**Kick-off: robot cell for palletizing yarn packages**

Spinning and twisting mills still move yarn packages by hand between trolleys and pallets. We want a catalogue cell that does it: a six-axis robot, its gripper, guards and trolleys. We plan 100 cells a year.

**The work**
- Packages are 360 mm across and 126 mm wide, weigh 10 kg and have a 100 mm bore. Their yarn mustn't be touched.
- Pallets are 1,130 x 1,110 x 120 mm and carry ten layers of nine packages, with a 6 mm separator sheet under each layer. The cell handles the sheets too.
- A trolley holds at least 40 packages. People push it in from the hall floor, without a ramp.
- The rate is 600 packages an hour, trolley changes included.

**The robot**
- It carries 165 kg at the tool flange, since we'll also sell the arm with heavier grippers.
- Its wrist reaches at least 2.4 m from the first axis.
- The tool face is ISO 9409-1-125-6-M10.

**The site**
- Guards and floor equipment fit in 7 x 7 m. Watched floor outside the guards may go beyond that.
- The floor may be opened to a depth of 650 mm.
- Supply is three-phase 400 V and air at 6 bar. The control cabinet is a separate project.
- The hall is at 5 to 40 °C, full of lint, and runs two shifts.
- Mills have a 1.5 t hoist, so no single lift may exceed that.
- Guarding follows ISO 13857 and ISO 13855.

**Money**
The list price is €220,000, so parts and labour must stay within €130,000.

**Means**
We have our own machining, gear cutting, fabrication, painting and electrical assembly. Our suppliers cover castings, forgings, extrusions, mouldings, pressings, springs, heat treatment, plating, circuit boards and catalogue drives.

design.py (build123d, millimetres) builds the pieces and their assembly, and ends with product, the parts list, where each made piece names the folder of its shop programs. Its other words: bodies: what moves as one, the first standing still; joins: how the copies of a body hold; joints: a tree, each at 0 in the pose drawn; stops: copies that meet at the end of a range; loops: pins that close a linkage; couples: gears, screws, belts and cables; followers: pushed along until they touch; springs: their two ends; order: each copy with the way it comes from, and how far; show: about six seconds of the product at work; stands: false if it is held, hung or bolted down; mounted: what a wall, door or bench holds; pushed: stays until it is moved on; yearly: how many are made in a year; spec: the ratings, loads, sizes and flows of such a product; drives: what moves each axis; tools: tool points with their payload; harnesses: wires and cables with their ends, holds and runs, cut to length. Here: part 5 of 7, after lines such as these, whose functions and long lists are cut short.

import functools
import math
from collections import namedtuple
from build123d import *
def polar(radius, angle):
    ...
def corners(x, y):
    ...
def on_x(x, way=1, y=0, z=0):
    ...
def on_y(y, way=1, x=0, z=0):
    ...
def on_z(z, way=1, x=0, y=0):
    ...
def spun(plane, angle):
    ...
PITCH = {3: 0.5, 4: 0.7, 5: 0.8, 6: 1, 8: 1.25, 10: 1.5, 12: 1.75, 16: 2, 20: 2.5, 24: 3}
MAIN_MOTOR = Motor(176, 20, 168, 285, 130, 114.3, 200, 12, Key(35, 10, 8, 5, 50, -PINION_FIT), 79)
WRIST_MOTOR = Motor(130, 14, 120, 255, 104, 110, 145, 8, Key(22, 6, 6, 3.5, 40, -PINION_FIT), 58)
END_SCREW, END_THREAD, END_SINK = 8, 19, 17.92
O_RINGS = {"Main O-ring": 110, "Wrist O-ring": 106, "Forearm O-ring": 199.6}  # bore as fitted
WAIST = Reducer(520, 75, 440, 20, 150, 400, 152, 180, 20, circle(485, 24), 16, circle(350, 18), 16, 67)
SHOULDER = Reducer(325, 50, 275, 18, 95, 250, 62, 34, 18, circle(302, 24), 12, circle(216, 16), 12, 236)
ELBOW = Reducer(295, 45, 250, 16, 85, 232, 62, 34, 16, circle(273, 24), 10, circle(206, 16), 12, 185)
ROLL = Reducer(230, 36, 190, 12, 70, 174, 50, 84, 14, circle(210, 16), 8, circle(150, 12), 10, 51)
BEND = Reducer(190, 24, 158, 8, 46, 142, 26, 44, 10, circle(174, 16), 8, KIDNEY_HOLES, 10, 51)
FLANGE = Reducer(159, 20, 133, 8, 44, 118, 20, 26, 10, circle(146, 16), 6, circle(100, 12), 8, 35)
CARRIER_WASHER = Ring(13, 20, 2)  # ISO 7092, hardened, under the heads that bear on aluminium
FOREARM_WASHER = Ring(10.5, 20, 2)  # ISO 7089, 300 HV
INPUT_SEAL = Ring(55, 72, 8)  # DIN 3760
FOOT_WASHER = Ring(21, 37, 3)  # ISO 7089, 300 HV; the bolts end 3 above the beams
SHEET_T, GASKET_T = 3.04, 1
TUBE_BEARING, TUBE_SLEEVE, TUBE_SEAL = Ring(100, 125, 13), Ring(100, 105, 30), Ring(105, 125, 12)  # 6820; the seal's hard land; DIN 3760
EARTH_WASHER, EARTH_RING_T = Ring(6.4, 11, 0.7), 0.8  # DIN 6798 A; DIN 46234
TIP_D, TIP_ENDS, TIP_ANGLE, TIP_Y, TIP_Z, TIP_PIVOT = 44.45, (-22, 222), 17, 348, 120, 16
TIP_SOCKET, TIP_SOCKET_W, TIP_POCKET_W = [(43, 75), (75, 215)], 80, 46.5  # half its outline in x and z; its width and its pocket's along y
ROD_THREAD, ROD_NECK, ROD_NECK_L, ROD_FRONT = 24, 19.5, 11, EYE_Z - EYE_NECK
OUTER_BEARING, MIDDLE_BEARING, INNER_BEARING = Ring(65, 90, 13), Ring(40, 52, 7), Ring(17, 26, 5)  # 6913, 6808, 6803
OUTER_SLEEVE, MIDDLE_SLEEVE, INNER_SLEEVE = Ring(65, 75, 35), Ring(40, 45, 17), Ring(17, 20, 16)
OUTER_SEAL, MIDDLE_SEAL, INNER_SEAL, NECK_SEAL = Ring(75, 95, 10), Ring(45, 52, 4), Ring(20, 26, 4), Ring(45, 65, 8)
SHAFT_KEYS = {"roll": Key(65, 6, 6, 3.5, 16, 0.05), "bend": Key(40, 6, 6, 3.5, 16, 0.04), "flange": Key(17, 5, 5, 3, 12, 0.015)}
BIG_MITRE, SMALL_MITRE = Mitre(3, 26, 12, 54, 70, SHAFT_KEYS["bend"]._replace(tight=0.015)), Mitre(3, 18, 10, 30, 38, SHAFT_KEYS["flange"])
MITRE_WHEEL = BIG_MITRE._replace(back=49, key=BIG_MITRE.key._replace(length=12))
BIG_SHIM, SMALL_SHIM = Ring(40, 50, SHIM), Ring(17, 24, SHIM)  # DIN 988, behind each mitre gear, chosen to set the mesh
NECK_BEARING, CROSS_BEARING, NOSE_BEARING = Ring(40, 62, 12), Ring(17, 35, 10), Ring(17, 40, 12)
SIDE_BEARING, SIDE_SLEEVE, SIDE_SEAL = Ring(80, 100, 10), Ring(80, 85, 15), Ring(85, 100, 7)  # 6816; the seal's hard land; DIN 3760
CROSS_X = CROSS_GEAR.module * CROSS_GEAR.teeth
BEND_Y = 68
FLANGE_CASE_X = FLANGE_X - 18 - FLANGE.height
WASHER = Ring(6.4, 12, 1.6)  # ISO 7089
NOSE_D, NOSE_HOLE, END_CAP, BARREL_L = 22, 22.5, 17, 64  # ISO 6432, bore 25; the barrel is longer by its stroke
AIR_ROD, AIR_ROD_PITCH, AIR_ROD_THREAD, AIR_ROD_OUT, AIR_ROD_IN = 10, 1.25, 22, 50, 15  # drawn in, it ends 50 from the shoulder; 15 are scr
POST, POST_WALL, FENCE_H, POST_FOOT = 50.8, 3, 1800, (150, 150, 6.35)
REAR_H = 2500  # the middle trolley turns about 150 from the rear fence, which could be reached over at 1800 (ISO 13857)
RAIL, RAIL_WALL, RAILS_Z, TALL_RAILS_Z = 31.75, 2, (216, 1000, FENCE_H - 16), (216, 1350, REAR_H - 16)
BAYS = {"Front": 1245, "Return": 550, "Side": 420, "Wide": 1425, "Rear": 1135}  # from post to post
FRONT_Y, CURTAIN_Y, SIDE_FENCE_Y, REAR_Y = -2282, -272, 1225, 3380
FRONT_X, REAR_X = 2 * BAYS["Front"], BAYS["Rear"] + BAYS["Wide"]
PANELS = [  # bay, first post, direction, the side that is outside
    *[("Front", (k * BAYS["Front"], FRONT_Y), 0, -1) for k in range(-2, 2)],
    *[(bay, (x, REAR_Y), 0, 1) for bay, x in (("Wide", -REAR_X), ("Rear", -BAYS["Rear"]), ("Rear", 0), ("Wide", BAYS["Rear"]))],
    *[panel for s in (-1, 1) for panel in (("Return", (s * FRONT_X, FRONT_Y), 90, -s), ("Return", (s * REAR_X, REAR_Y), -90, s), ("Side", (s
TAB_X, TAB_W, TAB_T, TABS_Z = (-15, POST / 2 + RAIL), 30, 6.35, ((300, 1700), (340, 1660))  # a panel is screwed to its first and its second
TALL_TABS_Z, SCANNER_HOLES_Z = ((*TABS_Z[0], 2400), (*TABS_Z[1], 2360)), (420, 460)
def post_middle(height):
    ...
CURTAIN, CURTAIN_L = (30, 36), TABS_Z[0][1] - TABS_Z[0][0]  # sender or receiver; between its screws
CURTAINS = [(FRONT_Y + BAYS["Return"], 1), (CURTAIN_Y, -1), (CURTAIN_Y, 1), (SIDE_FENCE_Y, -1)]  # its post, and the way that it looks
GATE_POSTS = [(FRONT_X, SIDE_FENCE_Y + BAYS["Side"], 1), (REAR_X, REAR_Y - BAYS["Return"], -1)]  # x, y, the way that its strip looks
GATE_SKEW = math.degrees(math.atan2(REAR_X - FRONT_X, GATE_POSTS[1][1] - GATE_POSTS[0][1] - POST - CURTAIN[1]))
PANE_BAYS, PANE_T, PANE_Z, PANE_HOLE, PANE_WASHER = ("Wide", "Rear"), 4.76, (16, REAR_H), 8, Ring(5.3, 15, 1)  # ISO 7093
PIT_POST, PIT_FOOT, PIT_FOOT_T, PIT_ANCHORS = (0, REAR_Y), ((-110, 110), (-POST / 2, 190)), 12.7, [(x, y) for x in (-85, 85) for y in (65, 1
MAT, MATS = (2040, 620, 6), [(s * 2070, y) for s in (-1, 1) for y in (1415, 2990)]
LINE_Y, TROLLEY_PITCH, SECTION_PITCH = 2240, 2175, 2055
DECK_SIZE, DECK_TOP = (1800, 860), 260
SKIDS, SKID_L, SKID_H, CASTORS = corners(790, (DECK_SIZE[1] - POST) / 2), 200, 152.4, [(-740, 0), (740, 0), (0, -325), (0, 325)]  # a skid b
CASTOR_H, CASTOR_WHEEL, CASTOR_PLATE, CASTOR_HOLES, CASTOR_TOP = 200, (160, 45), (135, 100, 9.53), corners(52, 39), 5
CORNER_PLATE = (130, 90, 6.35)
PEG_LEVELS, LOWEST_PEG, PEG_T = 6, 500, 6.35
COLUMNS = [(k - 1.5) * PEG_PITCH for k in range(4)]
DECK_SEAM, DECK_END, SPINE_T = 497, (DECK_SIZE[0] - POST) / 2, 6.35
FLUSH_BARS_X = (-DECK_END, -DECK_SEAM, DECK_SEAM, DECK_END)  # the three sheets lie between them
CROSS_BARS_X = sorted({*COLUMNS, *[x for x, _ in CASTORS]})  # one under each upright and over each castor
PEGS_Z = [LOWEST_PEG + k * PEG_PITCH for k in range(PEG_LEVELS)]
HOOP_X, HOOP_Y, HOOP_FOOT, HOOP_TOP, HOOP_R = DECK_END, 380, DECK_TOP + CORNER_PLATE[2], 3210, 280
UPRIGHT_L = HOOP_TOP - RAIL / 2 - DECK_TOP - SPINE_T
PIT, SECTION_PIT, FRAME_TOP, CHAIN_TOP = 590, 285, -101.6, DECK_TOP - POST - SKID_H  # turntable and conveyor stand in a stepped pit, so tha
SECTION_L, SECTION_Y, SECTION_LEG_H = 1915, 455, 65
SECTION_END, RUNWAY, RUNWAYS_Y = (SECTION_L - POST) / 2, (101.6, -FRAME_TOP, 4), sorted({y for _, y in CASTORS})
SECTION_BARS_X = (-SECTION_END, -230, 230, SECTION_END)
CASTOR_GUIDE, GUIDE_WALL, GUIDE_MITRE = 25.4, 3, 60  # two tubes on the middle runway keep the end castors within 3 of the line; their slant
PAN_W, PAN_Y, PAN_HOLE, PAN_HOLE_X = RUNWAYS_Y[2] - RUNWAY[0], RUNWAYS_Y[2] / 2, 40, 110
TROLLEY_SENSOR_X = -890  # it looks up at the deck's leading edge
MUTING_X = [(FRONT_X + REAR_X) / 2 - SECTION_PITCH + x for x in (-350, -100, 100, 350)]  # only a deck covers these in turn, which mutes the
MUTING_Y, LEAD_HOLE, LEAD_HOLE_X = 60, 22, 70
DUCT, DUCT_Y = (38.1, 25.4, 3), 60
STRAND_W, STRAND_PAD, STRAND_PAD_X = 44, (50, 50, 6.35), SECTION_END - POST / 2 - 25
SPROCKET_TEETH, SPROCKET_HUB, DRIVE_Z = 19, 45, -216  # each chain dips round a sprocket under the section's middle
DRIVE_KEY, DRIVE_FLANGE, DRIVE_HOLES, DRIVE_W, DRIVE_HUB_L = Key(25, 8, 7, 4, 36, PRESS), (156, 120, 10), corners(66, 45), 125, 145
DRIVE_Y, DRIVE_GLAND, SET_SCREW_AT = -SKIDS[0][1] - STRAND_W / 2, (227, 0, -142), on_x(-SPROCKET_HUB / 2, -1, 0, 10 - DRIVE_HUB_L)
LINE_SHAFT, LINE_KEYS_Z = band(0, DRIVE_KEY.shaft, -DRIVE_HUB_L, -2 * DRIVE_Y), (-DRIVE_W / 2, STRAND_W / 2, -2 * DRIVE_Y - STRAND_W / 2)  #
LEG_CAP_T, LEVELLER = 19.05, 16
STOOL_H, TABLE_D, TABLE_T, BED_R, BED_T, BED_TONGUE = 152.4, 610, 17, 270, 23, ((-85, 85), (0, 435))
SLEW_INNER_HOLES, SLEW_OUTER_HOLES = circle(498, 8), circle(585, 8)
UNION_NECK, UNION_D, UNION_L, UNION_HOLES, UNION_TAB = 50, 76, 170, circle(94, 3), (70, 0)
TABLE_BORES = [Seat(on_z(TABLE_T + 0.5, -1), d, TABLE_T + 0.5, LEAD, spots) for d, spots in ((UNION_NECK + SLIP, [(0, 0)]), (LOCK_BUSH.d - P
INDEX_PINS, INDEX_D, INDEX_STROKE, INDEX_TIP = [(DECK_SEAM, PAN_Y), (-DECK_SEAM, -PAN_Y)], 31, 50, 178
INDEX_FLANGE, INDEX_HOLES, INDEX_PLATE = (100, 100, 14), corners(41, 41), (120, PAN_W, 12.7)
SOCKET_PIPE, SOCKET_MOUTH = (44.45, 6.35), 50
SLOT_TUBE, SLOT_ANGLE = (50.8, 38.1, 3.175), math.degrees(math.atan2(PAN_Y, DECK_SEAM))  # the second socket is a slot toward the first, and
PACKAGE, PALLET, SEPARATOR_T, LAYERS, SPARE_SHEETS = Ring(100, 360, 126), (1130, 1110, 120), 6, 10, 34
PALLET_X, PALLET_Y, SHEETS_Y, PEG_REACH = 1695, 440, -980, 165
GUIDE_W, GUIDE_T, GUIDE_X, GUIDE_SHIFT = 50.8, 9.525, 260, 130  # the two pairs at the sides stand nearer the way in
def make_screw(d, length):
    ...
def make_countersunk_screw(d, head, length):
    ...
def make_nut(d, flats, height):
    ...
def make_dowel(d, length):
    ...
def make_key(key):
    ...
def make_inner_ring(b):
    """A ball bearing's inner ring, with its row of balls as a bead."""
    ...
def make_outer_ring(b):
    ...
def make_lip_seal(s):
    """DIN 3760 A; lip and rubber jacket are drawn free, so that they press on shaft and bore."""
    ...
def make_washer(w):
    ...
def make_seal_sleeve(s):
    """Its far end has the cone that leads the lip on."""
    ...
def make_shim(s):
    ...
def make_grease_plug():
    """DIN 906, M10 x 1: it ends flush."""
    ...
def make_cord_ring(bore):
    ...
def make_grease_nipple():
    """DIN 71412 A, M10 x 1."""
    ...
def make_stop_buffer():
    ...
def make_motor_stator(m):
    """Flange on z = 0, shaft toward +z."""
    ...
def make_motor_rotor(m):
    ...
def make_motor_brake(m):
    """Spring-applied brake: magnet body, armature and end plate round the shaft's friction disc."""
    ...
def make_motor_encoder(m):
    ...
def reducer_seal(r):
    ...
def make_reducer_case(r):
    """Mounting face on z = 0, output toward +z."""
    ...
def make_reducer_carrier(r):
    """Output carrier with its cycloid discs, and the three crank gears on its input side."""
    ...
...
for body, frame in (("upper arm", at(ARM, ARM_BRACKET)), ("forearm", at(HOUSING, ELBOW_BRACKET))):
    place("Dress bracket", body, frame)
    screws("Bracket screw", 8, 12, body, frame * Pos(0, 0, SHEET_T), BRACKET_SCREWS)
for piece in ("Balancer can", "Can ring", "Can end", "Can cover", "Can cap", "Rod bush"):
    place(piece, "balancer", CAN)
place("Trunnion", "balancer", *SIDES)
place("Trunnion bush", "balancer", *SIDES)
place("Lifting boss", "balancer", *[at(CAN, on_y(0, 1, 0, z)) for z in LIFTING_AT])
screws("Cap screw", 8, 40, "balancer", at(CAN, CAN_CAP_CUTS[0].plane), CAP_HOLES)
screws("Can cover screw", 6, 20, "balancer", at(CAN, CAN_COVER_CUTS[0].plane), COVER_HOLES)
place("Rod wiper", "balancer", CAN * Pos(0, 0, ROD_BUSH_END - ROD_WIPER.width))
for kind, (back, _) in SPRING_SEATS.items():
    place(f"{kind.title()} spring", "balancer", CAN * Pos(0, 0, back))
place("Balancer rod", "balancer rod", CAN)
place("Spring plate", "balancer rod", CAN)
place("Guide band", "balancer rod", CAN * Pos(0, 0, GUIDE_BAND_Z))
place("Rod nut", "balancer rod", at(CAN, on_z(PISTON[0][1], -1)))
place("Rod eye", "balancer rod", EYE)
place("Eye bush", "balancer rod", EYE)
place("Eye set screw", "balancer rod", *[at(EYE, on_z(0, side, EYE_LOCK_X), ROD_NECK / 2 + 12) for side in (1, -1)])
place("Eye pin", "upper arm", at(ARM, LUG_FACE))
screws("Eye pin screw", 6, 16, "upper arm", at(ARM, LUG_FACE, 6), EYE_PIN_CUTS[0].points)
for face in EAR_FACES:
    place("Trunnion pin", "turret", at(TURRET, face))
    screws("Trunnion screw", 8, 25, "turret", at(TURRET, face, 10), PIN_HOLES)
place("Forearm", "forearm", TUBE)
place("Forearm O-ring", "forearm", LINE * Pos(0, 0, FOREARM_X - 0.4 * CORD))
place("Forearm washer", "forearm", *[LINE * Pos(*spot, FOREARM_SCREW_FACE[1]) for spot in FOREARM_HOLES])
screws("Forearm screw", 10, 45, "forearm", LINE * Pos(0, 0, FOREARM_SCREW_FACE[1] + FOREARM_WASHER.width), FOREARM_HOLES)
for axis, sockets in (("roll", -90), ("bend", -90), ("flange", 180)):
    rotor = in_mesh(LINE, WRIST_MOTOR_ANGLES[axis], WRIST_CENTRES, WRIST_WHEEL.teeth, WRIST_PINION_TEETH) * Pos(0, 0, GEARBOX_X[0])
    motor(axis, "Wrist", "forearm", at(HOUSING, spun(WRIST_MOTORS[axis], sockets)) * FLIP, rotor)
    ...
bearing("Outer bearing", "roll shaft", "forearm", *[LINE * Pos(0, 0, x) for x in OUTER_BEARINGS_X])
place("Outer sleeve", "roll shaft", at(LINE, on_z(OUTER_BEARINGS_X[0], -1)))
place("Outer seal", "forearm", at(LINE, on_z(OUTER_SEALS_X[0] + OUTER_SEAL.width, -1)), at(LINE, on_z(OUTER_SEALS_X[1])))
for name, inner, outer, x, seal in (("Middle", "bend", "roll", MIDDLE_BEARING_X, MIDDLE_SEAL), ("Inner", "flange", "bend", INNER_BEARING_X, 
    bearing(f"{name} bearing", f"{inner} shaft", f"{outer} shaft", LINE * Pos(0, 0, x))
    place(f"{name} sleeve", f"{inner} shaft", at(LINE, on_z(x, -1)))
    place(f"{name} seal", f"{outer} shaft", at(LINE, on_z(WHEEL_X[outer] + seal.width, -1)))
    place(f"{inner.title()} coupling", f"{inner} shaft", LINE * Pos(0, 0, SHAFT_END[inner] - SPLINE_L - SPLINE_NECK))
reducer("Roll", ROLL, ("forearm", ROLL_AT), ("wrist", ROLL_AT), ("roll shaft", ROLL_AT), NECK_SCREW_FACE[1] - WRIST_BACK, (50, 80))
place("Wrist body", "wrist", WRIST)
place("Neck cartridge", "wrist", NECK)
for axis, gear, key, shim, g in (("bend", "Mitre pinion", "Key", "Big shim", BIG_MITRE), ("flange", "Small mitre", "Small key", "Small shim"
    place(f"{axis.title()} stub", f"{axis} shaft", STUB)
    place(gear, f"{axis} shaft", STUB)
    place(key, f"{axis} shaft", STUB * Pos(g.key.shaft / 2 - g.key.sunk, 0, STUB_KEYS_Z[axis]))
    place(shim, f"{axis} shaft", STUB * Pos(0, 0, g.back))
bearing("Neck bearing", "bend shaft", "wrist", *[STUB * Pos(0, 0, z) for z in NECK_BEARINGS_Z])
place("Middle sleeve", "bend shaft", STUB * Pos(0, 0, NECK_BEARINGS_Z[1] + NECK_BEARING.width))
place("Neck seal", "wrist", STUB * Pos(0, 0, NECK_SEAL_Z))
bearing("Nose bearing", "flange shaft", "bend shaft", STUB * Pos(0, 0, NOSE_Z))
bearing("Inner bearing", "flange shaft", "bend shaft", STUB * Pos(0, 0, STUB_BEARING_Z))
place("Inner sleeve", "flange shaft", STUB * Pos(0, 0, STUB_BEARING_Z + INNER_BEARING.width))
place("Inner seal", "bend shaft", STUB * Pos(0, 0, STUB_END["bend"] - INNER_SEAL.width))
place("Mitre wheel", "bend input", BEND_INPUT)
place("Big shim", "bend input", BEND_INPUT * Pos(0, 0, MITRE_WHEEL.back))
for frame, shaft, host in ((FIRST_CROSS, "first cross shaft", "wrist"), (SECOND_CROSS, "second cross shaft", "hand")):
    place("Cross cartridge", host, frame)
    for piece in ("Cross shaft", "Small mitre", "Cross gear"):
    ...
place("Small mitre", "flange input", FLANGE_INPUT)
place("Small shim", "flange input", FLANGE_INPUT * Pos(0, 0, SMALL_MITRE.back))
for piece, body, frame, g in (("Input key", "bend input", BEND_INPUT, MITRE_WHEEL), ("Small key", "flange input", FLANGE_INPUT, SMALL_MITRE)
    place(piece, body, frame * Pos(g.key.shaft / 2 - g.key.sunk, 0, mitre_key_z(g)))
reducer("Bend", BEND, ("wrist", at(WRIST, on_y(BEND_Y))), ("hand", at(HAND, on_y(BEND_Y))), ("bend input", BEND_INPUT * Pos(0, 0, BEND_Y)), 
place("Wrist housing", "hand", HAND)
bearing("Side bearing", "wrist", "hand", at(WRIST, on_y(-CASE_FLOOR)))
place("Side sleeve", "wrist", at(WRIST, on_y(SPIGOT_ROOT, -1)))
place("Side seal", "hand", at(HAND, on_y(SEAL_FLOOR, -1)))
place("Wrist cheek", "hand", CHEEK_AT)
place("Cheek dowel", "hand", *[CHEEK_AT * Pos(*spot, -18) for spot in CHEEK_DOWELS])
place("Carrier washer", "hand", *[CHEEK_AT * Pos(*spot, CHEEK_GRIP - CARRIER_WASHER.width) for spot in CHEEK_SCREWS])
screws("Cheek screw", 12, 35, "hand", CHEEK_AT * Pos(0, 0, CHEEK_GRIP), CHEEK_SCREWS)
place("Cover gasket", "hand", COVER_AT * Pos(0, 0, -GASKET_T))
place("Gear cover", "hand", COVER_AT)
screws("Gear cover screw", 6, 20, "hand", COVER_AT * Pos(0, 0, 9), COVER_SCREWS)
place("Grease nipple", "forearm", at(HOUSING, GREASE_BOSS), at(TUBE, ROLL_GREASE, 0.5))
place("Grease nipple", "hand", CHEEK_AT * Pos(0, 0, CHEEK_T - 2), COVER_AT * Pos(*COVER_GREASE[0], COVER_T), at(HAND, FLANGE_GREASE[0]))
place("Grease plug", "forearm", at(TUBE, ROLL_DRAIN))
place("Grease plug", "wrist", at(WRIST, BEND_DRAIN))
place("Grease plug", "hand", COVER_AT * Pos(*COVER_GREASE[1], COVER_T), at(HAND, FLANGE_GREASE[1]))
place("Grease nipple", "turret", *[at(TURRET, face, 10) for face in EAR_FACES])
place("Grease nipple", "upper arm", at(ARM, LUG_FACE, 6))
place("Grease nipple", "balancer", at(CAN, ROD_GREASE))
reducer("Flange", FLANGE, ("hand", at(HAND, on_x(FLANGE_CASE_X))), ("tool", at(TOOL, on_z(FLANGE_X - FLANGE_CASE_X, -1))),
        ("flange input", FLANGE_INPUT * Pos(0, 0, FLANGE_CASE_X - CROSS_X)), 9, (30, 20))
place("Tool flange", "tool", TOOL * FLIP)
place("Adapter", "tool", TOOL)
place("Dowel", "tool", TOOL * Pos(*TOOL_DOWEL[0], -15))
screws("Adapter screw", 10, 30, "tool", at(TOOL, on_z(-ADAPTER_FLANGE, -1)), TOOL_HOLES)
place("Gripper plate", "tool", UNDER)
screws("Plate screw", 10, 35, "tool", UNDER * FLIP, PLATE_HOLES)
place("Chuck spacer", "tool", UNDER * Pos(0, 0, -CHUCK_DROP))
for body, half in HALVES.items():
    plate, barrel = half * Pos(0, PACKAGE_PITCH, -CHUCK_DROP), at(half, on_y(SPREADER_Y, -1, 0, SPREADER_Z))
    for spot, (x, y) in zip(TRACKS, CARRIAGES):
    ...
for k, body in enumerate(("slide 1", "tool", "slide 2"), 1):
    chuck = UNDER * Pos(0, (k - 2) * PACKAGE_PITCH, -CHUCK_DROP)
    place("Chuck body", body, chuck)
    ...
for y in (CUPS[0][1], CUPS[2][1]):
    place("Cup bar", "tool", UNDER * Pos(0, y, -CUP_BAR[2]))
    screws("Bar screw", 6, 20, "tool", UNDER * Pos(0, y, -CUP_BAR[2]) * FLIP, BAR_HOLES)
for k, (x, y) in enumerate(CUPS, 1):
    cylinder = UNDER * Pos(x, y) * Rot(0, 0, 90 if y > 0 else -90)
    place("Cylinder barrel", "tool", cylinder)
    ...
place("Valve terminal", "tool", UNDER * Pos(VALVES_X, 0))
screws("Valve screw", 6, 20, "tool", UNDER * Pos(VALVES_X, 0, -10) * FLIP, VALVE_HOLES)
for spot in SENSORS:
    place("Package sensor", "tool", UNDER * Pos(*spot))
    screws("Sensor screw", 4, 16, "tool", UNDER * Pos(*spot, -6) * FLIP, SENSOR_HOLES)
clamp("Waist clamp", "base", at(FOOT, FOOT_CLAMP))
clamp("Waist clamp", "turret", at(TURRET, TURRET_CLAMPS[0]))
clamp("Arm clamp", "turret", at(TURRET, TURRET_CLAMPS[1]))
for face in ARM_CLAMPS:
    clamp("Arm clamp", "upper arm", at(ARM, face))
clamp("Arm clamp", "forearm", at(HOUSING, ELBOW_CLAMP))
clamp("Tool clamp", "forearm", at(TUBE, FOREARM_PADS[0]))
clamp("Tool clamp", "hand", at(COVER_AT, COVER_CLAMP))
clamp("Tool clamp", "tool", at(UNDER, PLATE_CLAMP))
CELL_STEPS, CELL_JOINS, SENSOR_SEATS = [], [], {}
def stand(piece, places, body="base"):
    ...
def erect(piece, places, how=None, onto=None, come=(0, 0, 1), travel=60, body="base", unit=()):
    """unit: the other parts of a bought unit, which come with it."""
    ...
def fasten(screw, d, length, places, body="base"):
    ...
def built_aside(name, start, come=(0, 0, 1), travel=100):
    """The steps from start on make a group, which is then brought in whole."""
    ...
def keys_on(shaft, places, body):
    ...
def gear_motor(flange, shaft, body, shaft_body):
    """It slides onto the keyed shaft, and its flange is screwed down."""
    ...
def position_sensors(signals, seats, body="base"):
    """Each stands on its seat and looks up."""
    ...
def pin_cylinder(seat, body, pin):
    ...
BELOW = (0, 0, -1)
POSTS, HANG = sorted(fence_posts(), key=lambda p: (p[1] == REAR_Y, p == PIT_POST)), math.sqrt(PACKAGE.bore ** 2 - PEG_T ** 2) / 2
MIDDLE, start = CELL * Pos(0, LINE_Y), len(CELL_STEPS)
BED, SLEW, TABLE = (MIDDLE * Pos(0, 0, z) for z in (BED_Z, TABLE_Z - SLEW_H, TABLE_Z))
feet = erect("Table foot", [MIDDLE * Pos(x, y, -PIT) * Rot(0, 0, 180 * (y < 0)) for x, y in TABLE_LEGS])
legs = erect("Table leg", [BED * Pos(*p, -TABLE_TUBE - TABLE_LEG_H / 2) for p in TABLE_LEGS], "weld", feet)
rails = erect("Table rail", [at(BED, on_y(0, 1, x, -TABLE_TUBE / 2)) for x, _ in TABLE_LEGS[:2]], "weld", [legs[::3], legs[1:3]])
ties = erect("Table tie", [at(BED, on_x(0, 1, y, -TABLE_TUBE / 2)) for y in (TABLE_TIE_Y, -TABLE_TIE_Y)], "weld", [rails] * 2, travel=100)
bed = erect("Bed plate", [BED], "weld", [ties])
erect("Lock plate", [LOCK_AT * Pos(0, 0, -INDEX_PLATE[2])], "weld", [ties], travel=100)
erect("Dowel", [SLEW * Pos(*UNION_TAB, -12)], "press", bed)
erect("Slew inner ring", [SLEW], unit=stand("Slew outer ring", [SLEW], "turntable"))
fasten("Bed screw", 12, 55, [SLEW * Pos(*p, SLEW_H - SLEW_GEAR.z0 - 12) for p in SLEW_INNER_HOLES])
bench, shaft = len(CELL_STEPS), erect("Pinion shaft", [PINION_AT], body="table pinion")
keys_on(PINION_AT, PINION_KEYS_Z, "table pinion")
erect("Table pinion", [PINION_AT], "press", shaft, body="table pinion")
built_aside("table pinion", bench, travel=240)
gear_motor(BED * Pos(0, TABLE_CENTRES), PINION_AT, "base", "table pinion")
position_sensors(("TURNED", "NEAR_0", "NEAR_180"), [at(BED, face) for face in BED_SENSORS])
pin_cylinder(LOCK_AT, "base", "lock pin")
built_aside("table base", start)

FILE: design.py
for station in (-1, 0, 1):
    body, shaft_body = "base" if station else "turntable", f"conveyor {station + 2}"
    build, screw_on = functools.partial(erect, body=body), functools.partial(fasten, body=body)
    frame, beam_z, start = MIDDLE * Pos(station * SECTION_PITCH, 0), FRAME_TOP - POST / 2, len(CELL_STEPS)
    halves = [frame, frame * Rot(0, 0, 180)]
    beams = build("Conveyor beam", [at(frame, on_x(0, 1, y, beam_z)) for y in (SECTION_Y, -SECTION_Y)])
    bars = build("Conveyor bar", [at(frame, on_y(0, 1, x, beam_z)) for x in SECTION_BARS_X], "weld", [beams] * 4)
    pads = [frame * Pos(*p, FRAME_TOP - STRAND_PAD[2]) for p in corners(STRAND_PAD_X, SKIDS[0][1])]
    build("Strand pad", pads, "weld", [[beams[k // 2], bars[end]] for k, end in enumerate((3, 0, 0, 3))])
    runways = build("Runway", [at(frame, on_x(0, 1, y, FRAME_TOP + RUNWAY[1] / 2)) for y in RUNWAYS_Y], "weld", [bars] * 3)
    build("Castor guide", [at(half, on_x(0, 1, (CASTOR_GUIDE - RUNWAY[0]) / 2, CASTOR_GUIDE / 2)) for half in halves], "weld", [runways[1]] * 2)
    build("Conveyor pan", [half * Pos(0, PAN_Y, FRAME_TOP) for half in halves], "weld", [runways[1:], runways[:2]], travel=140)
    if station:
        legs, leg_z = corners(SECTION_END, SECTION_Y), FRAME_TOP - POST - SECTION_LEG_H
        uprights = build("Conveyor leg", [frame * Pos(*p, leg_z + SECTION_LEG_H / 2) for p in legs], "weld", [beams[k // 2] for k in range(4)], BELOW)
        build("Leg cap", [frame * Pos(*p, leg_z - LEG_CAP_T) for p in legs], "weld", uprights, BELOW)
        build("Cable duct", [at(half, on_x(-SECTION_L / 2, 1, DUCT_Y, FRAME_TOP - POST - DUCT[0] / 2)) * Rot(0, 0, -90) for half in halves], "weld", [bars] * 2, BELOW)
        build("Leveller nut", [frame * Pos(*p, leg_z - LEG_CAP_T) * FLIP for p in legs], come=BELOW)
        build("Levelling foot", [frame * Pos(*p, -SECTION_PIT) for p in legs], come=BELOW)
    else:
        stools = build("Table stool", [at(frame, on_y(0, 1, x, FRAME_TOP - POST - STOOL_H / 2)) for x in SECTION_BARS_X[1:3]], "weld", bars[1:3], BELOW)
        plate = build("Table plate", [TABLE], "weld", [stools], BELOW)
        seats = [frame * Pos(*p, FRAME_TOP + SHEET_T + INDEX_PLATE[2]) * Rot(0, 0, 180 * (p[0] < 0)) for p in INDEX_PINS]
        build("Index plate", [seat * Pos(0, 0, -INDEX_PLATE[2]) for seat in seats], "weld", [runways[1:], runways[:2]], travel=140)
        build("Lock bush", [TABLE * Pos(*p) for p in TABLE_BORES[1].points], "press", plate * 2, travel=30)
        for k, seat in enumerate(seats, 1):
            pin_cylinder(seat, body, f"index pin {k}")
        build("Union rotor", [TABLE], come=BELOW, unit=stand("Union stator", [TABLE]))
        screw_on("Union screw", 6, 20, [at(TABLE, on_z(-8, -1, *p)) for p in UNION_HOLES])
    position_sensors([f"THERE{station + 2}"], [frame * Pos(TROLLEY_SENSOR_X, PAN_Y, FRAME_TOP + SHEET_T)], body)
    if station:
        position_sensors([f"MUTE{station + 2}{letter}" for letter in "ABCD"], [halves[station < 0] * Pos(x, PAN_Y + MUTING_Y, FRAME_TOP + SHEET_T) for x in MUTING_X])
    chains, flange = [], at(frame, on_y(DRIVE_Y, 1, 0, DRIVE_Z))
    for _, y in SKIDS[1:3]:
        chains += stand("Conveyor chain", [frame * Pos(0, y)], body)
        build("Chain strand", [frame * Pos(0, y)], travel=320, unit=[chains[-1], *stand("Strand sprocket", [flange * Pos(0, 0, y - DRIVE_Y)], shaft_body)])
    screw_on("Strand screw", 8, 20, [spot * FLIP for spot in pads])
    bench = len(CELL_STEPS)
    erect("Line shaft", [flange], body=shaft_body)
    keys_on(flange, LINE_KEYS_Z, shaft_body)
    built_aside(f"line shaft {station + 2}", bench, (0, 1, 0), 1010)
    gear_motor(flange, flange, body, shaft_body)
    built_aside(f"section {station + 2}", start, travel=200)
    if not station:
        screw_on("Table screw", 12, 35, [TABLE * Pos(*p, TABLE_T) for p in SLEW_OUTER_HOLES])

    frame, beam_z, start = MIDDLE * Pos(station * TROLLEY_PITCH, 0), DECK_TOP - POST / 2, len(CELL_STEPS)
    skids = build("Skid", [at(frame, on_x(x, 1, y, CHAIN_TOP + SKID_H / 2)) for x, y in SKIDS], "rests", [chains[k // 2] for k in range(4)])
    beams = build("Deck beam", [at(frame, on_x(0, 1, y, beam_z)) for _, y in SKIDS[1:3]], "weld", [skids[:2], skids[2:]])
    flush, bars = (build("Deck bar", [at(frame, on_y(0, 1, x, z)) for x in xs], "weld", [beams] * len(xs)) for xs, z in ((FLUSH_BARS_X, beam_z), (CROSS_BARS_X, beam_z - SHEET_T)))
    build("Index socket", [frame * Pos(*INDEX_PINS[0])], "weld", flush[2:3], BELOW)
    build("Index slot", [frame * Pos(*INDEX_PINS[1], (DECK_TOP - POST + SOCKET_MOUTH) / 2) * Rot(0, 0, SLOT_ANGLE)], "weld", flush[1:2], BELOW)
    sheets = build("End sheet", [frame * Rot(0, 0, a) * Pos(0, 0, DECK_TOP - SHEET_T) for a in (180, 0)], "weld", [beams + bars[:2], beams + bars[5:]])
    sheets += build("Deck sheet", [frame * Pos(0, 0, DECK_TOP - SHEET_T)], "weld", [beams + bars[2:5]])
    castors = [frame * Pos(*p, DECK_TOP - SHEET_T - POST) for p in CASTORS]
    build("Castor spacer", [castor * Pos(*p) for castor in castors for p in CASTOR_HOLES], "weld", [sheet for sheet in sheets + sheets[2:] for _ in CASTOR_HOLES], BELOW)
    shoes = build("Corner plate", [frame * Pos(*p, DECK_TOP) for p in corners((DECK_SIZE[0] - CORNER_PLATE[0]) / 2, (DECK_SIZE[1] - CORNER_PLATE[1]) / 2)], "weld",
                  [beams[k // 2] for k in range(4)])
    spine = build("Deck spine", [at(frame, on_x(COLUMNS[0] - POST / 2, 1, 0, DECK_TOP + SPINE_T / 2))], "weld", [flush[1:3] + sheets])
    uprights = build("Upright", [frame * Pos(x, 0, DECK_TOP + SPINE_T + UPRIGHT_L / 2) for x in COLUMNS], "weld", spine * 4)
    rail = build("Top rail", [at(frame, on_x(0, 1, 0, HOOP_TOP))], "weld", [uprights])
    build("Hoop half", [frame * Pos(x, 0, HOOP_FOOT) * Rot(0, 0, a) for x in (-HOOP_X, HOOP_X) for a in (0, 180)], "weld", [[shoes[k], *rail] for k in (2, 1, 3, 0)])
    spots = [(x, z) for z in PEGS_Z for x in COLUMNS]
    pegs = {face: build("Peg", [at(frame * Pos(x, 0, z) * Rot(0, 0, angle), on_x(-PEG_T / 2)) for x, z in spots], "weld", uprights * PEG_LEVELS, (0, face, 0))
            for face, angle in ((-1, 180), (1, 0))}
    build("Swivel plate", [frame * Pos(*p, DECK_TOP) for p in CASTORS[:2]])
    build("Castor plate", [frame * Pos(*p, DECK_TOP) for p in CASTORS[2:]])
    build("Castor", castors, come=BELOW)
    screw_on("Castor screw", 8, 70, [at(castor, on_z(-CASTOR_TOP, -1, *p)) for castor in castors for p in CASTOR_HOLES])
    built_aside(f"trolley {station + 2}", start)
    loaded = [k for k, (x, z) in enumerate(spots) if station == 1 or x < COLUMNS[3] and z > PEGS_Z[2]]
    for face in ((), (-1,), (-1, 1))[station + 1]:
        build("Package", [at(frame, on_y(face * PEG_REACH, 1, spots[k][0], spots[k][1] - HANG)) for k in loaded], "rests", [pegs[face][k] for k in loaded], (0, face, 0), 230)

# the mats are laid before the posts that stand in them
for k, piece in enumerate(("Front mat", "Rear mat")):
    erect(piece, [CELL * Pos(x, y, MAT[2] / 2) * Rot(0, 180 * (x > 0), 0) for x, y in MATS[k::2]])
feet = erect("Post foot", [CELL * Pos(*p) for p in POSTS[:-1]]) + erect("Pit foot", [CELL * Pos(*PIT_POST)])
short = sum(y != REAR_Y for _, y in POSTS)  # the rear fence's tall posts come after these
posts = erect("Fence post", [CELL * Pos(*p, post_middle(FENCE_H)) for p in POSTS[:short]], "weld", feet[:short])
posts += erect("Tall post", [CELL * Pos(*p, post_middle(REAR_H)) for p in POSTS[short:]], "weld", feet[short:])
for k, (bay, first, angle, outside) in enumerate(PANELS, 1):
    frame, span, start = CELL * Pos(*first) * Rot(0, 0, angle) * Pos(0, outside * (POST - RAIL) / 2), BAYS[bay], len(CELL_STEPS)
    side = (*polar(outside, angle + 90), 0)
    kind, heights, levels = ("Tall stile", TALL_RAILS_Z, TALL_TABS_Z) if bay in PANE_BAYS else ("Fence stile", RAILS_Z, TABS_Z)
    stiles = erect(kind, [frame * Pos(x, 0, heights[1]) for x in ((POST + RAIL) / 2, span - (POST + RAIL) / 2)], come=side)
    rails = erect(f"{bay} rail", [at(frame, on_x(span / 2, 1, 0, z)) for z in heights], "weld", [stiles] * 3, side)
    erect(f"{bay} mesh", [at(frame, on_y(0, -1, span / 2, (z + heights[1]) / 2)) for z in heights[::2]], "weld", [stiles] * 2, side)
    if bay not in PANE_BAYS:
        erect(f"{bay} kick plate", [at(frame, on_y(SHEET_T / 2, -1, span / 2))], "weld", rails[:1], side)
    tabs = [at(frame, spun(on_y(outside * RAIL / 2, outside, post * span, z), 180 * post)) for post in (0, 1) for z in levels[post]]
    erect("Panel tab", tabs, "weld", [stile for stile in stiles for _ in levels[0]], side)
    built_aside(f"panel {k}", start, side)
    fasten("Fence screw", 6, 12, [tab * Pos(0, 0, TAB_T) for tab in tabs])
    if bay in PANE_BAYS:
        pane = at(frame, on_y(RAIL / 2 + PANE_T, -1, span / 2))
        washers = [pane * Pos(*spot) * FLIP for spot in pane_cuts(bay)[0].points]
        erect(f"{bay} pane", [pane], come=side)
        erect("Pane washer", washers, come=side)
        fasten("Pane screw", 5, 12, [washer * Pos(0, 0, PANE_WASHER.width) for washer in washers])
erect("Post cap", [CELL * Pos(*p, (REAR_H if p[1] == REAR_Y else FENCE_H) - 2) for p in POSTS], "press", posts)
for y, looks in CURTAINS:
    strips = [at(CELL, on_y(y + looks * POST / 2, looks, x, sum(TABS_Z[0]) / 2)) for x in (-FRONT_X, FRONT_X)]
    erect("Light curtain", strips, come=(0, looks, 0))
    for strip in strips:
        fasten("Fence screw", 6, 12, [strip * Pos(0, lug * CURTAIN_L / 2, TAB_T) for lug in (1, -1)])
for side in (-1, 1):
    for x, y, looks in GATE_POSTS:
        strip = at(CELL, spun(on_y(y + looks * POST / 2, looks, side * x, sum(TABS_Z[0]) / 2), 180 * (side != looks)))
        erect("Muted curtain", [strip], come=(0, looks, 0))
        fasten("Fence screw", 6, 12, [strip * Pos(0, lug * CURTAIN_L / 2, TAB_T) for lug in (1, -1)])
    scanner = CELL * Pos(side * (FRONT_X + POST / 2), CURTAIN_Y) * Rot(0, 0, -90 * side)
    erect("Floor scanner", [scanner], come=(side, 0, 0))
    fasten("Fence screw", 6, 12, [at(scanner, on_y(TAB_T, 1, 0, z)) for z in SCANNER_HOLES_Z])

for x in (-PALLET_X, PALLET_X):
    outer = x + math.copysign(GUIDE_SHIFT, x)
    sides = ((outer, 0, PALLET[1]), (outer, 180, PALLET[1]), (x, math.copysign(90, x), PALLET[0]))
    erect("Pallet guide", [CELL * Pos(middle, PALLET_Y) * Rot(0, 0, a) * Pos(u, size / 2 + 5) for middle, a, size in sides for u in (-GUIDE_X, GUIDE_X)])
    below, spare = erect("Pallet", [CELL * Pos(x, y) for y in (PALLET_Y, SHEETS_Y)], travel=210)
    erect("Sheet stack", [CELL * Pos(x, SHEETS_Y, PALLET[2])], "rests", [spare])
    for k in range(LAYERS + (x < 0)):
        below, = erect("Package layer" if k < LAYERS else "Separator", [CELL * Pos(x, PALLET_Y, PALLET[2] + k * (SEPARATOR_T + PACKAGE.width))], "rests", [below],
                       (x / PALLET_X, 0, 0), 1200)

def placed(piece, shape):
    return [where * shape for _, where in COPIES[piece]]


def driven(screw):
    return placed(screw, make_screw(*SCREWS[screw]))


if __name__ == "__main__":
    assembly = Compound(children=[
        *placed("Floor plate", make_floor_plate()),  # Floor plate
        *placed("Pedestal leg", make_pedestal_leg()),  # Pedestal leg
        *placed("Long sill", make_long_sill()),  # Long sill
        *placed("Short sill", make_short_sill()),  # Short sill
        *placed("Long beam", make_long_beam()),  # Long beam
        *placed("Short beam", make_short_beam()),  # Short beam
        *placed("Gusset", make_gusset()),  # Gusset
        *placed("Top plate", make_top_plate()),  # Top plate
        *placed("Foot", make_foot()),  # Foot
        *placed("Foot dowel", make_dowel(16, 50)),  # Foot dowel
        *driven("Foot bolt"),  # Foot bolt
        *placed("Cable tube", make_cable_tube()),  # Cable tube
        *placed("Tube sleeve", make_seal_sleeve(TUBE_SLEEVE)),  # Tube sleeve
        *placed("Foot washer", make_washer(FOOT_WASHER)),  # Foot washer
        *placed("Belly gasket", make_belly_gasket()),  # Belly gasket
        *placed("Belly plate", make_belly_plate()),  # Belly plate
        *driven("Belly screw"),  # Belly screw
        *placed("Waist stop pin", make_waist_stop_pin()),  # Waist stop pin
        *placed("Stop pivot", make_dowel(TIP_PIVOT, TIP_SOCKET_W)),  # Stop pivot
        *placed("Grease plug", make_grease_plug()),  # Grease plug
        *placed("Earth lock washer", make_washer(EARTH_WASHER)),  # Earth lock washer
        *driven("Earth screw"),  # Earth screw
        *placed("Panel gasket", make_panel_gasket()),  # Panel gasket
        *placed("Connector panel", make_connector_panel()),  # Connector panel
        *driven("Panel screw"),  # Panel screw
        *placed("Panel socket", make_panel_socket()),  # Panel socket
        *placed("Signal socket", make_panel_socket()),  # Signal socket
        *placed("Earth bar", make_earth_bar()),  # Earth bar
        *driven("Socket screw"),  # Socket screw
        *placed("Socket nut", make_nut(4, 7, 5)),  # Socket nut
        *placed("Air inlet", make_bulkhead("air")),  # Air inlet
        *placed("Bus socket", make_bulkhead("bus")),  # Bus socket
        *placed("Bulkhead nut", make_nut(16, 20, 4)),  # Bulkhead nut
        *placed("Lid gasket", make_lid_gasket()),  # Lid gasket
        *placed("Foot lid", make_foot_lid()),  # Foot lid
        *placed("Lid grip", make_lid_grip()),  # Lid grip
        *driven("Lid screw"),  # Lid screw
        *placed("Standoff", make_standoff()),  # Standoff
        *driven("Standoff screw"),  # Standoff screw
        *placed("Encoder board", make_encoder_board()),  # Encoder board
        *driven("Board screw"),  # Board screw
        *placed("Turret", make_turret()),  # Turret
        *placed("Waist reducer case", make_reducer_case(WAIST)),  # Waist reducer case
        *placed("Waist reducer seal", make_lip_seal(reducer_seal(WAIST))),  # Waist reducer seal
        *placed("Waist reducer O-ring", make_o_ring(WAIST)),  # Waist reducer O-ring
        *placed("Waist reducer carrier", make_reducer_carrier(WAIST)),  # Waist reducer carrier
        *placed("Waist reducer input", make_waist_input()),  # Waist reducer input
        *driven("Waist case screw"),  # Waist case screw
        *driven("Waist carrier screw"),  # Waist carrier screw
        *placed("Centre gear", make_centre_gear()),  # Centre gear
        *placed("Tube bearing inner ring", make_inner_ring(TUBE_BEARING)),  # Tube bearing inner ring
        *placed("Tube bearing outer ring", make_outer_ring(TUBE_BEARING)),  # Tube bearing outer ring
        *placed("Tube seal", make_lip_seal(TUBE_SEAL)),  # Tube seal
        *placed("Main motor stator", make_motor_stator(MAIN_MOTOR)),  # Main motor stator
        *placed("Main motor brake", make_motor_brake(MAIN_MOTOR)),  # Main motor brake
        *placed("Main motor encoder", make_motor_encoder(MAIN_MOTOR)),  # Main motor encoder
        *placed("Main motor rotor", make_motor_rotor(MAIN_MOTOR)),  # Main motor rotor
        *placed("Main O-ring", make_cord_ring(O_RINGS["Main O-ring"])),  # Main O-ring
        *driven("Main motor screw"),  # Main motor screw
        *placed("Waist pinion", make_waist_pinion()),  # Waist pinion
        *placed("Waist keeper", make_waist_keeper()),  # Waist keeper
        *placed("Wrist keeper", make_wrist_keeper()),  # Wrist keeper
        *placed("Keeper screw", make_countersunk_screw(END_SCREW, END_SINK, 20)),  # Keeper screw
        *driven("Draw bolt"),  # Draw bolt
        *placed("Grease nipple", make_grease_nipple()),  # Grease nipple
        *placed("Stop buffer", make_stop_buffer()),  # Stop buffer
        *placed("Upper arm", make_upper_arm()),  # Upper arm
        *placed("Stop pin", make_stop_pin()),  # Stop pin
        *placed("Core plug", make_core_plug()),  # Core plug
        *placed("Shoulder reducer case", make_reducer_case(SHOULDER)),  # Shoulder reducer case
        *placed("Shoulder reducer seal", make_lip_seal(reducer_seal(SHOULDER))),  # Shoulder reducer seal
        *placed("Shoulder reducer O-ring", make_o_ring(SHOULDER)),  # Shoulder reducer O-ring
        *placed("Shoulder reducer carrier", make_reducer_carrier(SHOULDER)),  # Shoulder reducer carrier
        *placed("Shoulder reducer input", make_main_input(SHOULDER)),  # Shoulder reducer input
        *driven("Shoulder case screw"),  # Shoulder case screw
        *driven("Shoulder carrier screw"),  # Shoulder carrier screw
        *placed("Elbow reducer case", make_reducer_case(ELBOW)),  # Elbow reducer case
        *placed("Elbow reducer seal", make_lip_seal(reducer_seal(ELBOW))),  # Elbow reducer seal
        *placed("Elbow reducer O-ring", make_o_ring(ELBOW)),  # Elbow reducer O-ring
        *placed("Elbow reducer carrier", make_reducer_carrier(ELBOW)),  # Elbow reducer carrier
        *placed("Elbow reducer input", make_main_input(ELBOW)),  # Elbow reducer input
        *driven("Elbow case screw"),  # Elbow case screw
        *driven("Elbow carrier screw"),  # Elbow carrier screw
        *placed("Carrier washer", make_washer(CARRIER_WASHER)),  # Carrier washer
        *placed("Input seal", make_lip_seal(INPUT_SEAL)),  # Input seal
        *placed("Elbow housing", make_elbow_housing()),  # Elbow housing
        *placed("Dress bracket", make_dress_bracket()),  # Dress bracket
        *driven("Bracket screw"),  # Bracket screw
        *placed("Balancer can", make_balancer_can()),  # Balancer can
        *placed("Can ring", make_can_ring()),  # Can ring
        *placed("Can end", make_can_end()),  # Can end
        *placed("Can cover", make_can_cover()),  # Can cover
        *placed("Can cap", make_can_cap()),  # Can cap
        *placed("Rod bush", make_rod_bush()),  # Rod bush
        *placed("Rod wiper", make_rod_wiper()),  # Rod wiper
        *placed("Trunnion", make_trunnion()),  # Trunnion
        *placed("Trunnion bush", make_trunnion_bush()),  # Trunnion bush
        *placed("Lifting boss", make_lifting_boss()),  # Lifting boss
        *driven("Cap screw"),  # Cap screw
        *driven("Can cover screw"),  # Can cover screw
        *placed("Outer spring", make_outer_spring()),  # Outer spring
        *placed("Inner spring", make_inner_spring()),  # Inner spring
        *placed("Balancer rod", make_balancer_rod()),  # Balancer rod
        *placed("Spring plate", make_spring_plate()),  # Spring plate
        *placed("Guide band", make_guide_band()),  # Guide band
        *placed("Rod nut", make_nut(ROD_THREAD, 36, 22)),  # Rod nut
        *placed("Rod eye", make_rod_eye()),  # Rod eye
        *placed("Eye set screw", make_set_screw(6, 12)),  # Eye set screw
        *placed("Eye bush", make_eye_bush()),  # Eye bush
        *placed("Eye pin", make_eye_pin()),  # Eye pin
        *driven("Eye pin screw"),  # Eye pin screw
        *placed("Trunnion pin", make_trunnion_pin()),  # Trunnion pin
        *driven("Trunnion screw"),  # Trunnion screw
        *placed("Forearm", make_forearm()),  # Forearm
        *placed("Forearm O-ring", make_cord_ring(O_RINGS["Forearm O-ring"])),  # Forearm O-ring
        *placed("Forearm washer", make_washer(FOREARM_WASHER)),  # Forearm washer
        *driven("Forearm screw"),  # Forearm screw
        *placed("Wrist motor stator", make_motor_stator(WRIST_MOTOR)),  # Wrist motor stator
        *placed("Wrist motor brake", make_motor_brake(WRIST_MOTOR)),  # Wrist motor brake
        *placed("Wrist motor encoder", make_motor_encoder(WRIST_MOTOR)),  # Wrist motor encoder
        *placed("Wrist motor rotor", make_motor_rotor(WRIST_MOTOR)),  # Wrist motor rotor
        *placed("Wrist O-ring", make_cord_ring(O_RINGS["Wrist O-ring"])),  # Wrist O-ring
        *driven("Wrist motor screw"),  # Wrist motor screw
        *placed("Roll pinion", make_roll_pinion()),  # Roll pinion
        *placed("Roll wheel", make_roll_wheel()),  # Roll wheel
        *placed("Roll shaft", make_roll_shaft()),  # Roll shaft
        *placed("Key", make_key(SHAFT_KEYS["bend"])),  # Key
        *placed("Bend pinion", make_bend_pinion()),  # Bend pinion
        *placed("Bend wheel", make_bend_wheel()),  # Bend wheel
        *placed("Bend shaft", make_bend_shaft()),  # Bend shaft
        *placed("Flange pinion", make_flange_pinion()),  # Flange pinion
        *placed("Flange wheel", make_flange_wheel()),  # Flange wheel
        *placed("Flange shaft", make_flange_shaft()),  # Flange shaft
        *placed("Small key", make_key(SHAFT_KEYS["flange"])),  # Small key
        *placed("Outer bearing inner ring", make_inner_ring(OUTER_BEARING)),  # Outer bearing inner ring
        *placed("Outer bearing outer ring", make_outer_ring(OUTER_BEARING)),  # Outer bearing outer ring
        *placed("Middle bearing inner ring", make_inner_ring(MIDDLE_BEARING)),  # Middle bearing inner ring
        *placed("Middle bearing outer ring", make_outer_ring(MIDDLE_BEARING)),  # Middle bearing outer ring
        *placed("Inner bearing inner ring", make_inner_ring(INNER_BEARING)),  # Inner bearing inner ring
        *placed("Inner bearing outer ring", make_outer_ring(INNER_BEARING)),  # Inner bearing outer ring
        *placed("Outer sleeve", make_seal_sleeve(OUTER_SLEEVE)),  # Outer sleeve
        *placed("Middle sleeve", make_seal_sleeve(MIDDLE_SLEEVE)),  # Middle sleeve
        *placed("Inner sleeve", make_seal_sleeve(INNER_SLEEVE)),  # Inner sleeve
        *placed("Side sleeve", make_seal_sleeve(SIDE_SLEEVE)),  # Side sleeve
        *placed("Outer seal", make_lip_seal(OUTER_SEAL)),  # Outer seal
        *placed("Middle seal", make_lip_seal(MIDDLE_SEAL)),  # Middle seal
        *placed("Inner seal", make_lip_seal(INNER_SEAL)),  # Inner seal
        *placed("Neck seal", make_lip_seal(NECK_SEAL)),  # Neck seal
        *placed("Bend coupling", make_bend_coupling()),  # Bend coupling
        *placed("Flange coupling", make_flange_coupling()),  # Flange coupling
        *placed("Roll reducer case", make_reducer_case(ROLL)),  # Roll reducer case
        *placed("Roll reducer seal", make_lip_seal(reducer_seal(ROLL))),  # Roll reducer seal
        *placed("Roll reducer O-ring", make_o_ring(ROLL)),  # Roll reducer O-ring
        *placed("Roll reducer carrier", make_reducer_carrier(ROLL)),  # Roll reducer carrier
        *placed("Roll reducer input", make_roll_input()),  # Roll reducer input
        *driven("Roll case screw"),  # Roll case screw
        *driven("Roll carrier screw"),  # Roll carrier screw
        *placed("Wrist body", make_wrist_body()),  # Wrist body
        *placed("Neck cartridge", make_neck_cartridge()),  # Neck cartridge
        *placed("Bend stub", make_bend_stub()),  # Bend stub
        *placed("Flange stub", make_flange_stub()),  # Flange stub
        *placed("Big shim", make_shim(BIG_SHIM)),  # Big shim
        *placed("Small shim", make_shim(SMALL_SHIM)),  # Small shim

        *placed("Nose bearing inner ring", make_inner_ring(NOSE_BEARING)),  # Nose bearing inner ring
        *placed("Nose bearing outer ring", make_outer_ring(NOSE_BEARING)),  # Nose bearing outer ring
        *placed("Neck bearing inner ring", make_inner_ring(NECK_BEARING)),  # Neck bearing inner ring
        *placed("Neck bearing outer ring", make_outer_ring(NECK_BEARING)),  # Neck bearing outer ring
        *placed("Mitre pinion", make_mitre_pinion()),  # Mitre pinion
        *placed("Mitre wheel", make_mitre_wheel()),  # Mitre wheel
        *placed("Input key", make_key(MITRE_WHEEL.key)),  # Input key
        *placed("Small mitre", make_small_mitre()),  # Small mitre
        *placed("Cross cartridge", make_cross_cartridge()),  # Cross cartridge
        *placed("Cross shaft", make_cross_shaft()),  # Cross shaft
        *placed("Cross gear", make_cross_gear()),  # Cross gear
        *placed("Cross bearing inner ring", make_inner_ring(CROSS_BEARING)),  # Cross bearing inner ring
        *placed("Cross bearing outer ring", make_outer_ring(CROSS_BEARING)),  # Cross bearing outer ring
        *placed("Bend reducer case", make_reducer_case(BEND)),  # Bend reducer case
        *placed("Bend reducer seal", make_lip_seal(reducer_seal(BEND))),  # Bend reducer seal
        *placed("Bend reducer O-ring", make_o_ring(BEND)),  # Bend reducer O-ring
        *placed("Bend reducer carrier", make_reducer_carrier(BEND)),  # Bend reducer carrier
        *placed("Bend reducer input", make_wrist_input(BEND, MITRE_WHEEL, BEND_Y)),  # Bend reducer input
        *driven("Bend case screw"),  # Bend case screw
        *driven("Bend carrier screw"),  # Bend carrier screw
        *placed("Wrist housing", make_wrist_housing()),  # Wrist housing
        *placed("Side bearing inner ring", make_inner_ring(SIDE_BEARING)),  # Side bearing inner ring
        *placed("Side bearing outer ring", make_outer_ring(SIDE_BEARING)),  # Side bearing outer ring
        *placed("Side seal", make_lip_seal(SIDE_SEAL)),  # Side seal
        *placed("Wrist cheek", make_wrist_cheek()),  # Wrist cheek
        *placed("Cheek dowel", make_dowel(10, 40)),  # Cheek dowel
        *placed("Dowel", make_dowel(10, 24)),  # Dowel
        *driven("Cheek screw"),  # Cheek screw
        *placed("Cover gasket", make_cover_gasket()),  # Cover gasket
        *placed("Gear cover", make_gear_cover()),  # Gear cover
        *driven("Gear cover screw"),  # Gear cover screw
        *placed("Flange reducer case", make_reducer_case(FLANGE)),  # Flange reducer case
        *placed("Flange reducer seal", make_lip_seal(reducer_seal(FLANGE))),  # Flange reducer seal
        *placed("Flange reducer O-ring", make_o_ring(FLANGE)),  # Flange reducer O-ring
        *placed("Flange reducer carrier", make_reducer_carrier(FLANGE)),  # Flange reducer carrier
        *placed("Flange reducer input", make_wrist_input(FLANGE, SMALL_MITRE, FLANGE_CASE_X - CROSS_X)),  # Flange reducer input
        *driven("Flange case screw"),  # Flange case screw
        *driven("Flange carrier screw"),  # Flange carrier screw
        *placed("Tool flange", make_tool_flange()),  # Tool flange
        *placed("Adapter", make_adapter()),  # Adapter
        *driven("Adapter screw"),  # Adapter screw
        *placed("Gripper plate", make_gripper_plate()),  # Gripper plate
        *driven("Plate screw"),  # Plate screw
        *placed("Chuck spacer", make_chuck_spacer()),  # Chuck spacer
        *placed("Guide rail", make_guide_rail()),  # Guide rail
        *driven("Rail screw"),  # Rail screw
        *placed("Guide carriage", make_guide_carriage()),  # Guide carriage
        *placed("Chuck slide", make_chuck_slide()),  # Chuck slide
        *driven("Carriage screw"),  # Carriage screw
        *placed("Spreader bracket", make_spreader_bracket()),  # Spreader bracket
        *driven("Spreader screw"),  # Spreader screw
        *placed("Spreader barrel", make_spreader_barrel()),  # Spreader barrel
        *placed("Cylinder nut", make_nut(NOSE_D, 30, 10)),  # Cylinder nut
        *placed("Spreader rod", make_spreader_rod()),  # Spreader rod
        *placed("Jam nut", make_nut(AIR_ROD, 16, 5)),  # Jam nut
        *placed("Chuck body", make_chuck_body()),  # Chuck body
        *driven("Chuck screw"),  # Chuck screw
        *placed("Chuck pusher", make_chuck_pusher()),  # Chuck pusher
        *placed("Push ring", make_push_ring()),  # Push ring
        *placed("Washer", make_washer(WASHER)),  # Washer
        *driven("Push ring screw"),  # Push ring screw
        *placed("Chuck jaw", make_chuck_jaw()),  # Chuck jaw
        *placed("Finger", make_finger()),  # Finger
        *placed("Finger pad", make_finger_pad()),  # Finger pad
        *driven("Spacer screw"),  # Spacer screw
        *placed("Cup bar", make_cup_bar()),  # Cup bar
        *driven("Bar screw"),  # Bar screw
        *placed("Cylinder barrel", make_cylinder_barrel()),  # Cylinder barrel
        *placed("Cylinder rod", make_cylinder_rod()),  # Cylinder rod
        *placed("Cup holder", make_cup_holder()),  # Cup holder
        *placed("Suction cup", make_suction_cup()),  # Suction cup
        *placed("Valve terminal", make_valve_terminal()),  # Valve terminal
        *driven("Valve screw"),  # Valve screw
        *placed("Package sensor", make_package_sensor()),  # Package sensor
        *driven("Sensor screw"),  # Sensor screw
        *placed("Waist clamp", make_clamp("Waist clamp")),  # Waist clamp
        *driven("Waist clamp screw"),  # Waist clamp screw
        *placed("Arm clamp", make_clamp("Arm clamp")),  # Arm clamp
        *driven("Arm clamp screw"),  # Arm clamp screw
        *placed("Tool clamp", make_clamp("Tool clamp")),  # Tool clamp
        *driven("Tool clamp screw"),  # Tool clamp screw
        *placed("Post foot", make_post_foot()),  # Post foot
        *placed("Fence post", make_fence_post()),  # Fence post
        *placed("Tall post", make_tall_post()),  # Tall post
        *placed("Fence stile", make_fence_stile()),  # Fence stile
        *placed("Tall stile", make_tall_stile()),  # Tall stile
        *placed("Front rail", make_front_rail()),  # Front rail
        *placed("Front mesh", make_mesh(BAYS["Front"])),  # Front mesh
        *placed("Wide rail", make_wide_rail()),  # Wide rail
        *placed("Wide mesh", make_mesh(BAYS["Wide"], TALL_RAILS_Z)),  # Wide mesh
        *placed("Rear rail", make_rear_rail()),  # Rear rail
        *placed("Rear mesh", make_mesh(BAYS["Rear"], TALL_RAILS_Z)),  # Rear mesh
        *placed("Return rail", make_return_rail()),  # Return rail
        *placed("Return mesh", make_mesh(BAYS["Return"])),  # Return mesh
        *placed("Side rail", make_side_rail()),  # Side rail
        *placed("Side mesh", make_mesh(BAYS["Side"])),  # Side mesh
        *placed("Front kick plate", make_front_kick_plate()),  # Front kick plate
        *placed("Return kick plate", make_return_kick_plate()),  # Return kick plate
        *placed("Side kick plate", make_side_kick_plate()),  # Side kick plate
        *placed("Post cap", make_post_cap()),  # Post cap
        *placed("Panel tab", make_panel_tab()),  # Panel tab
        *driven("Fence screw"),  # Fence screw
        *placed("Light curtain", make_light_curtain()),  # Light curtain
        *placed("Muted curtain", make_light_curtain(GATE_SKEW)),  # Muted curtain
        *placed("Floor scanner", make_floor_scanner()),  # Floor scanner
        *placed("Pit foot", make_pit_foot()),  # Pit foot
        *placed("Wide pane", make_wide_pane()),  # Wide pane
        *placed("Rear pane", make_rear_pane()),  # Rear pane
        *placed("Pane washer", make_washer(PANE_WASHER)),  # Pane washer
        *driven("Pane screw"),  # Pane screw
        *placed("Front mat", make_front_mat()),  # Front mat
        *placed("Rear mat", make_rear_mat()),  # Rear mat
        *placed("Table foot", make_table_foot()),  # Table foot
        *placed("Table leg", make_table_leg()),  # Table leg
        *placed("Table rail", make_table_rail()),  # Table rail
        *placed("Table tie", make_table_tie()),  # Table tie
        *placed("Bed plate", make_bed_plate()),  # Bed plate
        *placed("Slew inner ring", make_slew_inner_ring()),  # Slew inner ring
        *placed("Slew outer ring", make_slew_outer_ring()),  # Slew outer ring
        *driven("Bed screw"),  # Bed screw
        *placed("Pinion shaft", make_pinion_shaft()),  # Pinion shaft
        *placed("Table pinion", make_table_pinion()),  # Table pinion
        *placed("Table stool", make_table_stool()),  # Table stool
        *placed("Table plate", make_table_plate()),  # Table plate
        *driven("Table screw"),  # Table screw
        *placed("Union rotor", make_union_rotor()),  # Union rotor
        *placed("Union stator", make_union_stator()),  # Union stator
        *driven("Union screw"),  # Union screw
        *placed("Lock plate", make_lock_plate()),  # Lock plate
        *placed("Lock bush", make_lock_bush()),  # Lock bush
        *placed("Index plate", make_index_plate()),  # Index plate
        *placed("Index cylinder", make_index_cylinder()),  # Index cylinder
        *placed("Index pin", make_index_pin()),  # Index pin
        *driven("Index screw"),  # Index screw
        *placed("Position sensor", make_package_sensor()),  # Position sensor
        *driven("Position sensor screw"),  # Position sensor screw
        *placed("Leg cap", make_leg_cap()),  # Leg cap
        *placed("Conveyor leg", make_conveyor_leg()),  # Conveyor leg
        *placed("Conveyor beam", make_conveyor_beam()),  # Conveyor beam
        *placed("Conveyor bar", make_conveyor_bar()),  # Conveyor bar
        *placed("Runway", make_runway()),  # Runway
        *placed("Castor guide", make_castor_guide()),  # Castor guide
        *placed("Conveyor pan", make_conveyor_pan()),  # Conveyor pan
        *placed("Cable duct", make_cable_duct()),  # Cable duct
        *placed("Strand pad", make_strand_pad()),  # Strand pad
        *placed("Leveller nut", make_nut(LEVELLER, 24, 8)),  # Leveller nut
        *placed("Levelling foot", make_levelling_foot()),  # Levelling foot
        *placed("Chain strand", make_chain_strand()),  # Chain strand
        *placed("Conveyor chain", make_conveyor_chain()),  # Conveyor chain
        *placed("Strand sprocket", make_strand_sprocket()),  # Strand sprocket
        *driven("Strand screw"),  # Strand screw
        *placed("Line shaft", make_line_shaft()),  # Line shaft
        *placed("Drive key", make_key(DRIVE_KEY)),  # Drive key
        *placed("Conveyor drive", make_conveyor_drive()),  # Conveyor drive
        *placed("Drive hub", make_drive_hub()),  # Drive hub
        *driven("Drive screw"),  # Drive screw
        *placed("Set screw", make_set_screw(8, 10)),  # Set screw
        *placed("Skid", make_skid()),  # Skid
        *placed("Deck beam", make_deck_beam()),  # Deck beam
        *placed("Deck bar", make_deck_bar()),  # Deck bar
        *placed("Deck sheet", make_deck_sheet()),  # Deck sheet
        *placed("End sheet", make_end_sheet()),  # End sheet
        *placed("Deck spine", make_deck_spine()),  # Deck spine
        *placed("Index socket", make_index_socket()),  # Index socket
        *placed("Index slot", make_index_slot()),  # Index slot
        *placed("Corner plate", make_corner_plate()),  # Corner plate
        *placed("Castor spacer", make_castor_spacer()),  # Castor spacer
        *placed("Swivel plate", make_swivel_plate()),  # Swivel plate
        *placed("Castor plate", make_castor_plate()),  # Castor plate
        *driven("Castor screw"),  # Castor screw
        *placed("Castor", make_castor()),  # Castor
        *placed("Upright", make_upright()),  # Upright
        *placed("Top rail", make_top_rail()),  # Top rail
        *placed("Hoop half", make_hoop_half()),  # Hoop half
        *placed("Peg", make_peg()),  # Peg
        *placed("Package", make_package()),  # Package
        *placed("Pallet guide", make_pallet_guide()),  # Pallet guide
        *placed("Pallet", make_pallet()),  # Pallet
        *placed("Sheet stack", make_sheet_stack()),  # Sheet stack
        *placed("Package layer", make_package_layer()),  # Package layer
        *placed("Separator", make_separator()),  # Separator
    ])

# ================================================================== the product
def every(*pieces):
    return [f"{piece}-{k + 1}" for piece in pieces for k in range(len(COPIES[piece]))]


def frame_of(copy):
    piece, _, number = copy.rpartition("-")
    return COPIES[piece][int(number) - 1][1]


def made(material, finish, *names, **more):
    return {name: {"folder": name.lower().replace(" ", "_"), "material": material, "finish": finish, **more} for name in names}


def bought(what, material, finish, grams, **more):
    return {"bought": what, "material": material, "finish": finish, "grams": grams, **more}


def thread(male, d, z0, z1, x=0, y=0, pitch=None):
    return {"male": male, "d": d, "pitch": pitch or PITCH[d], "from": [x, y, z0], "to": [x, y, z1]}
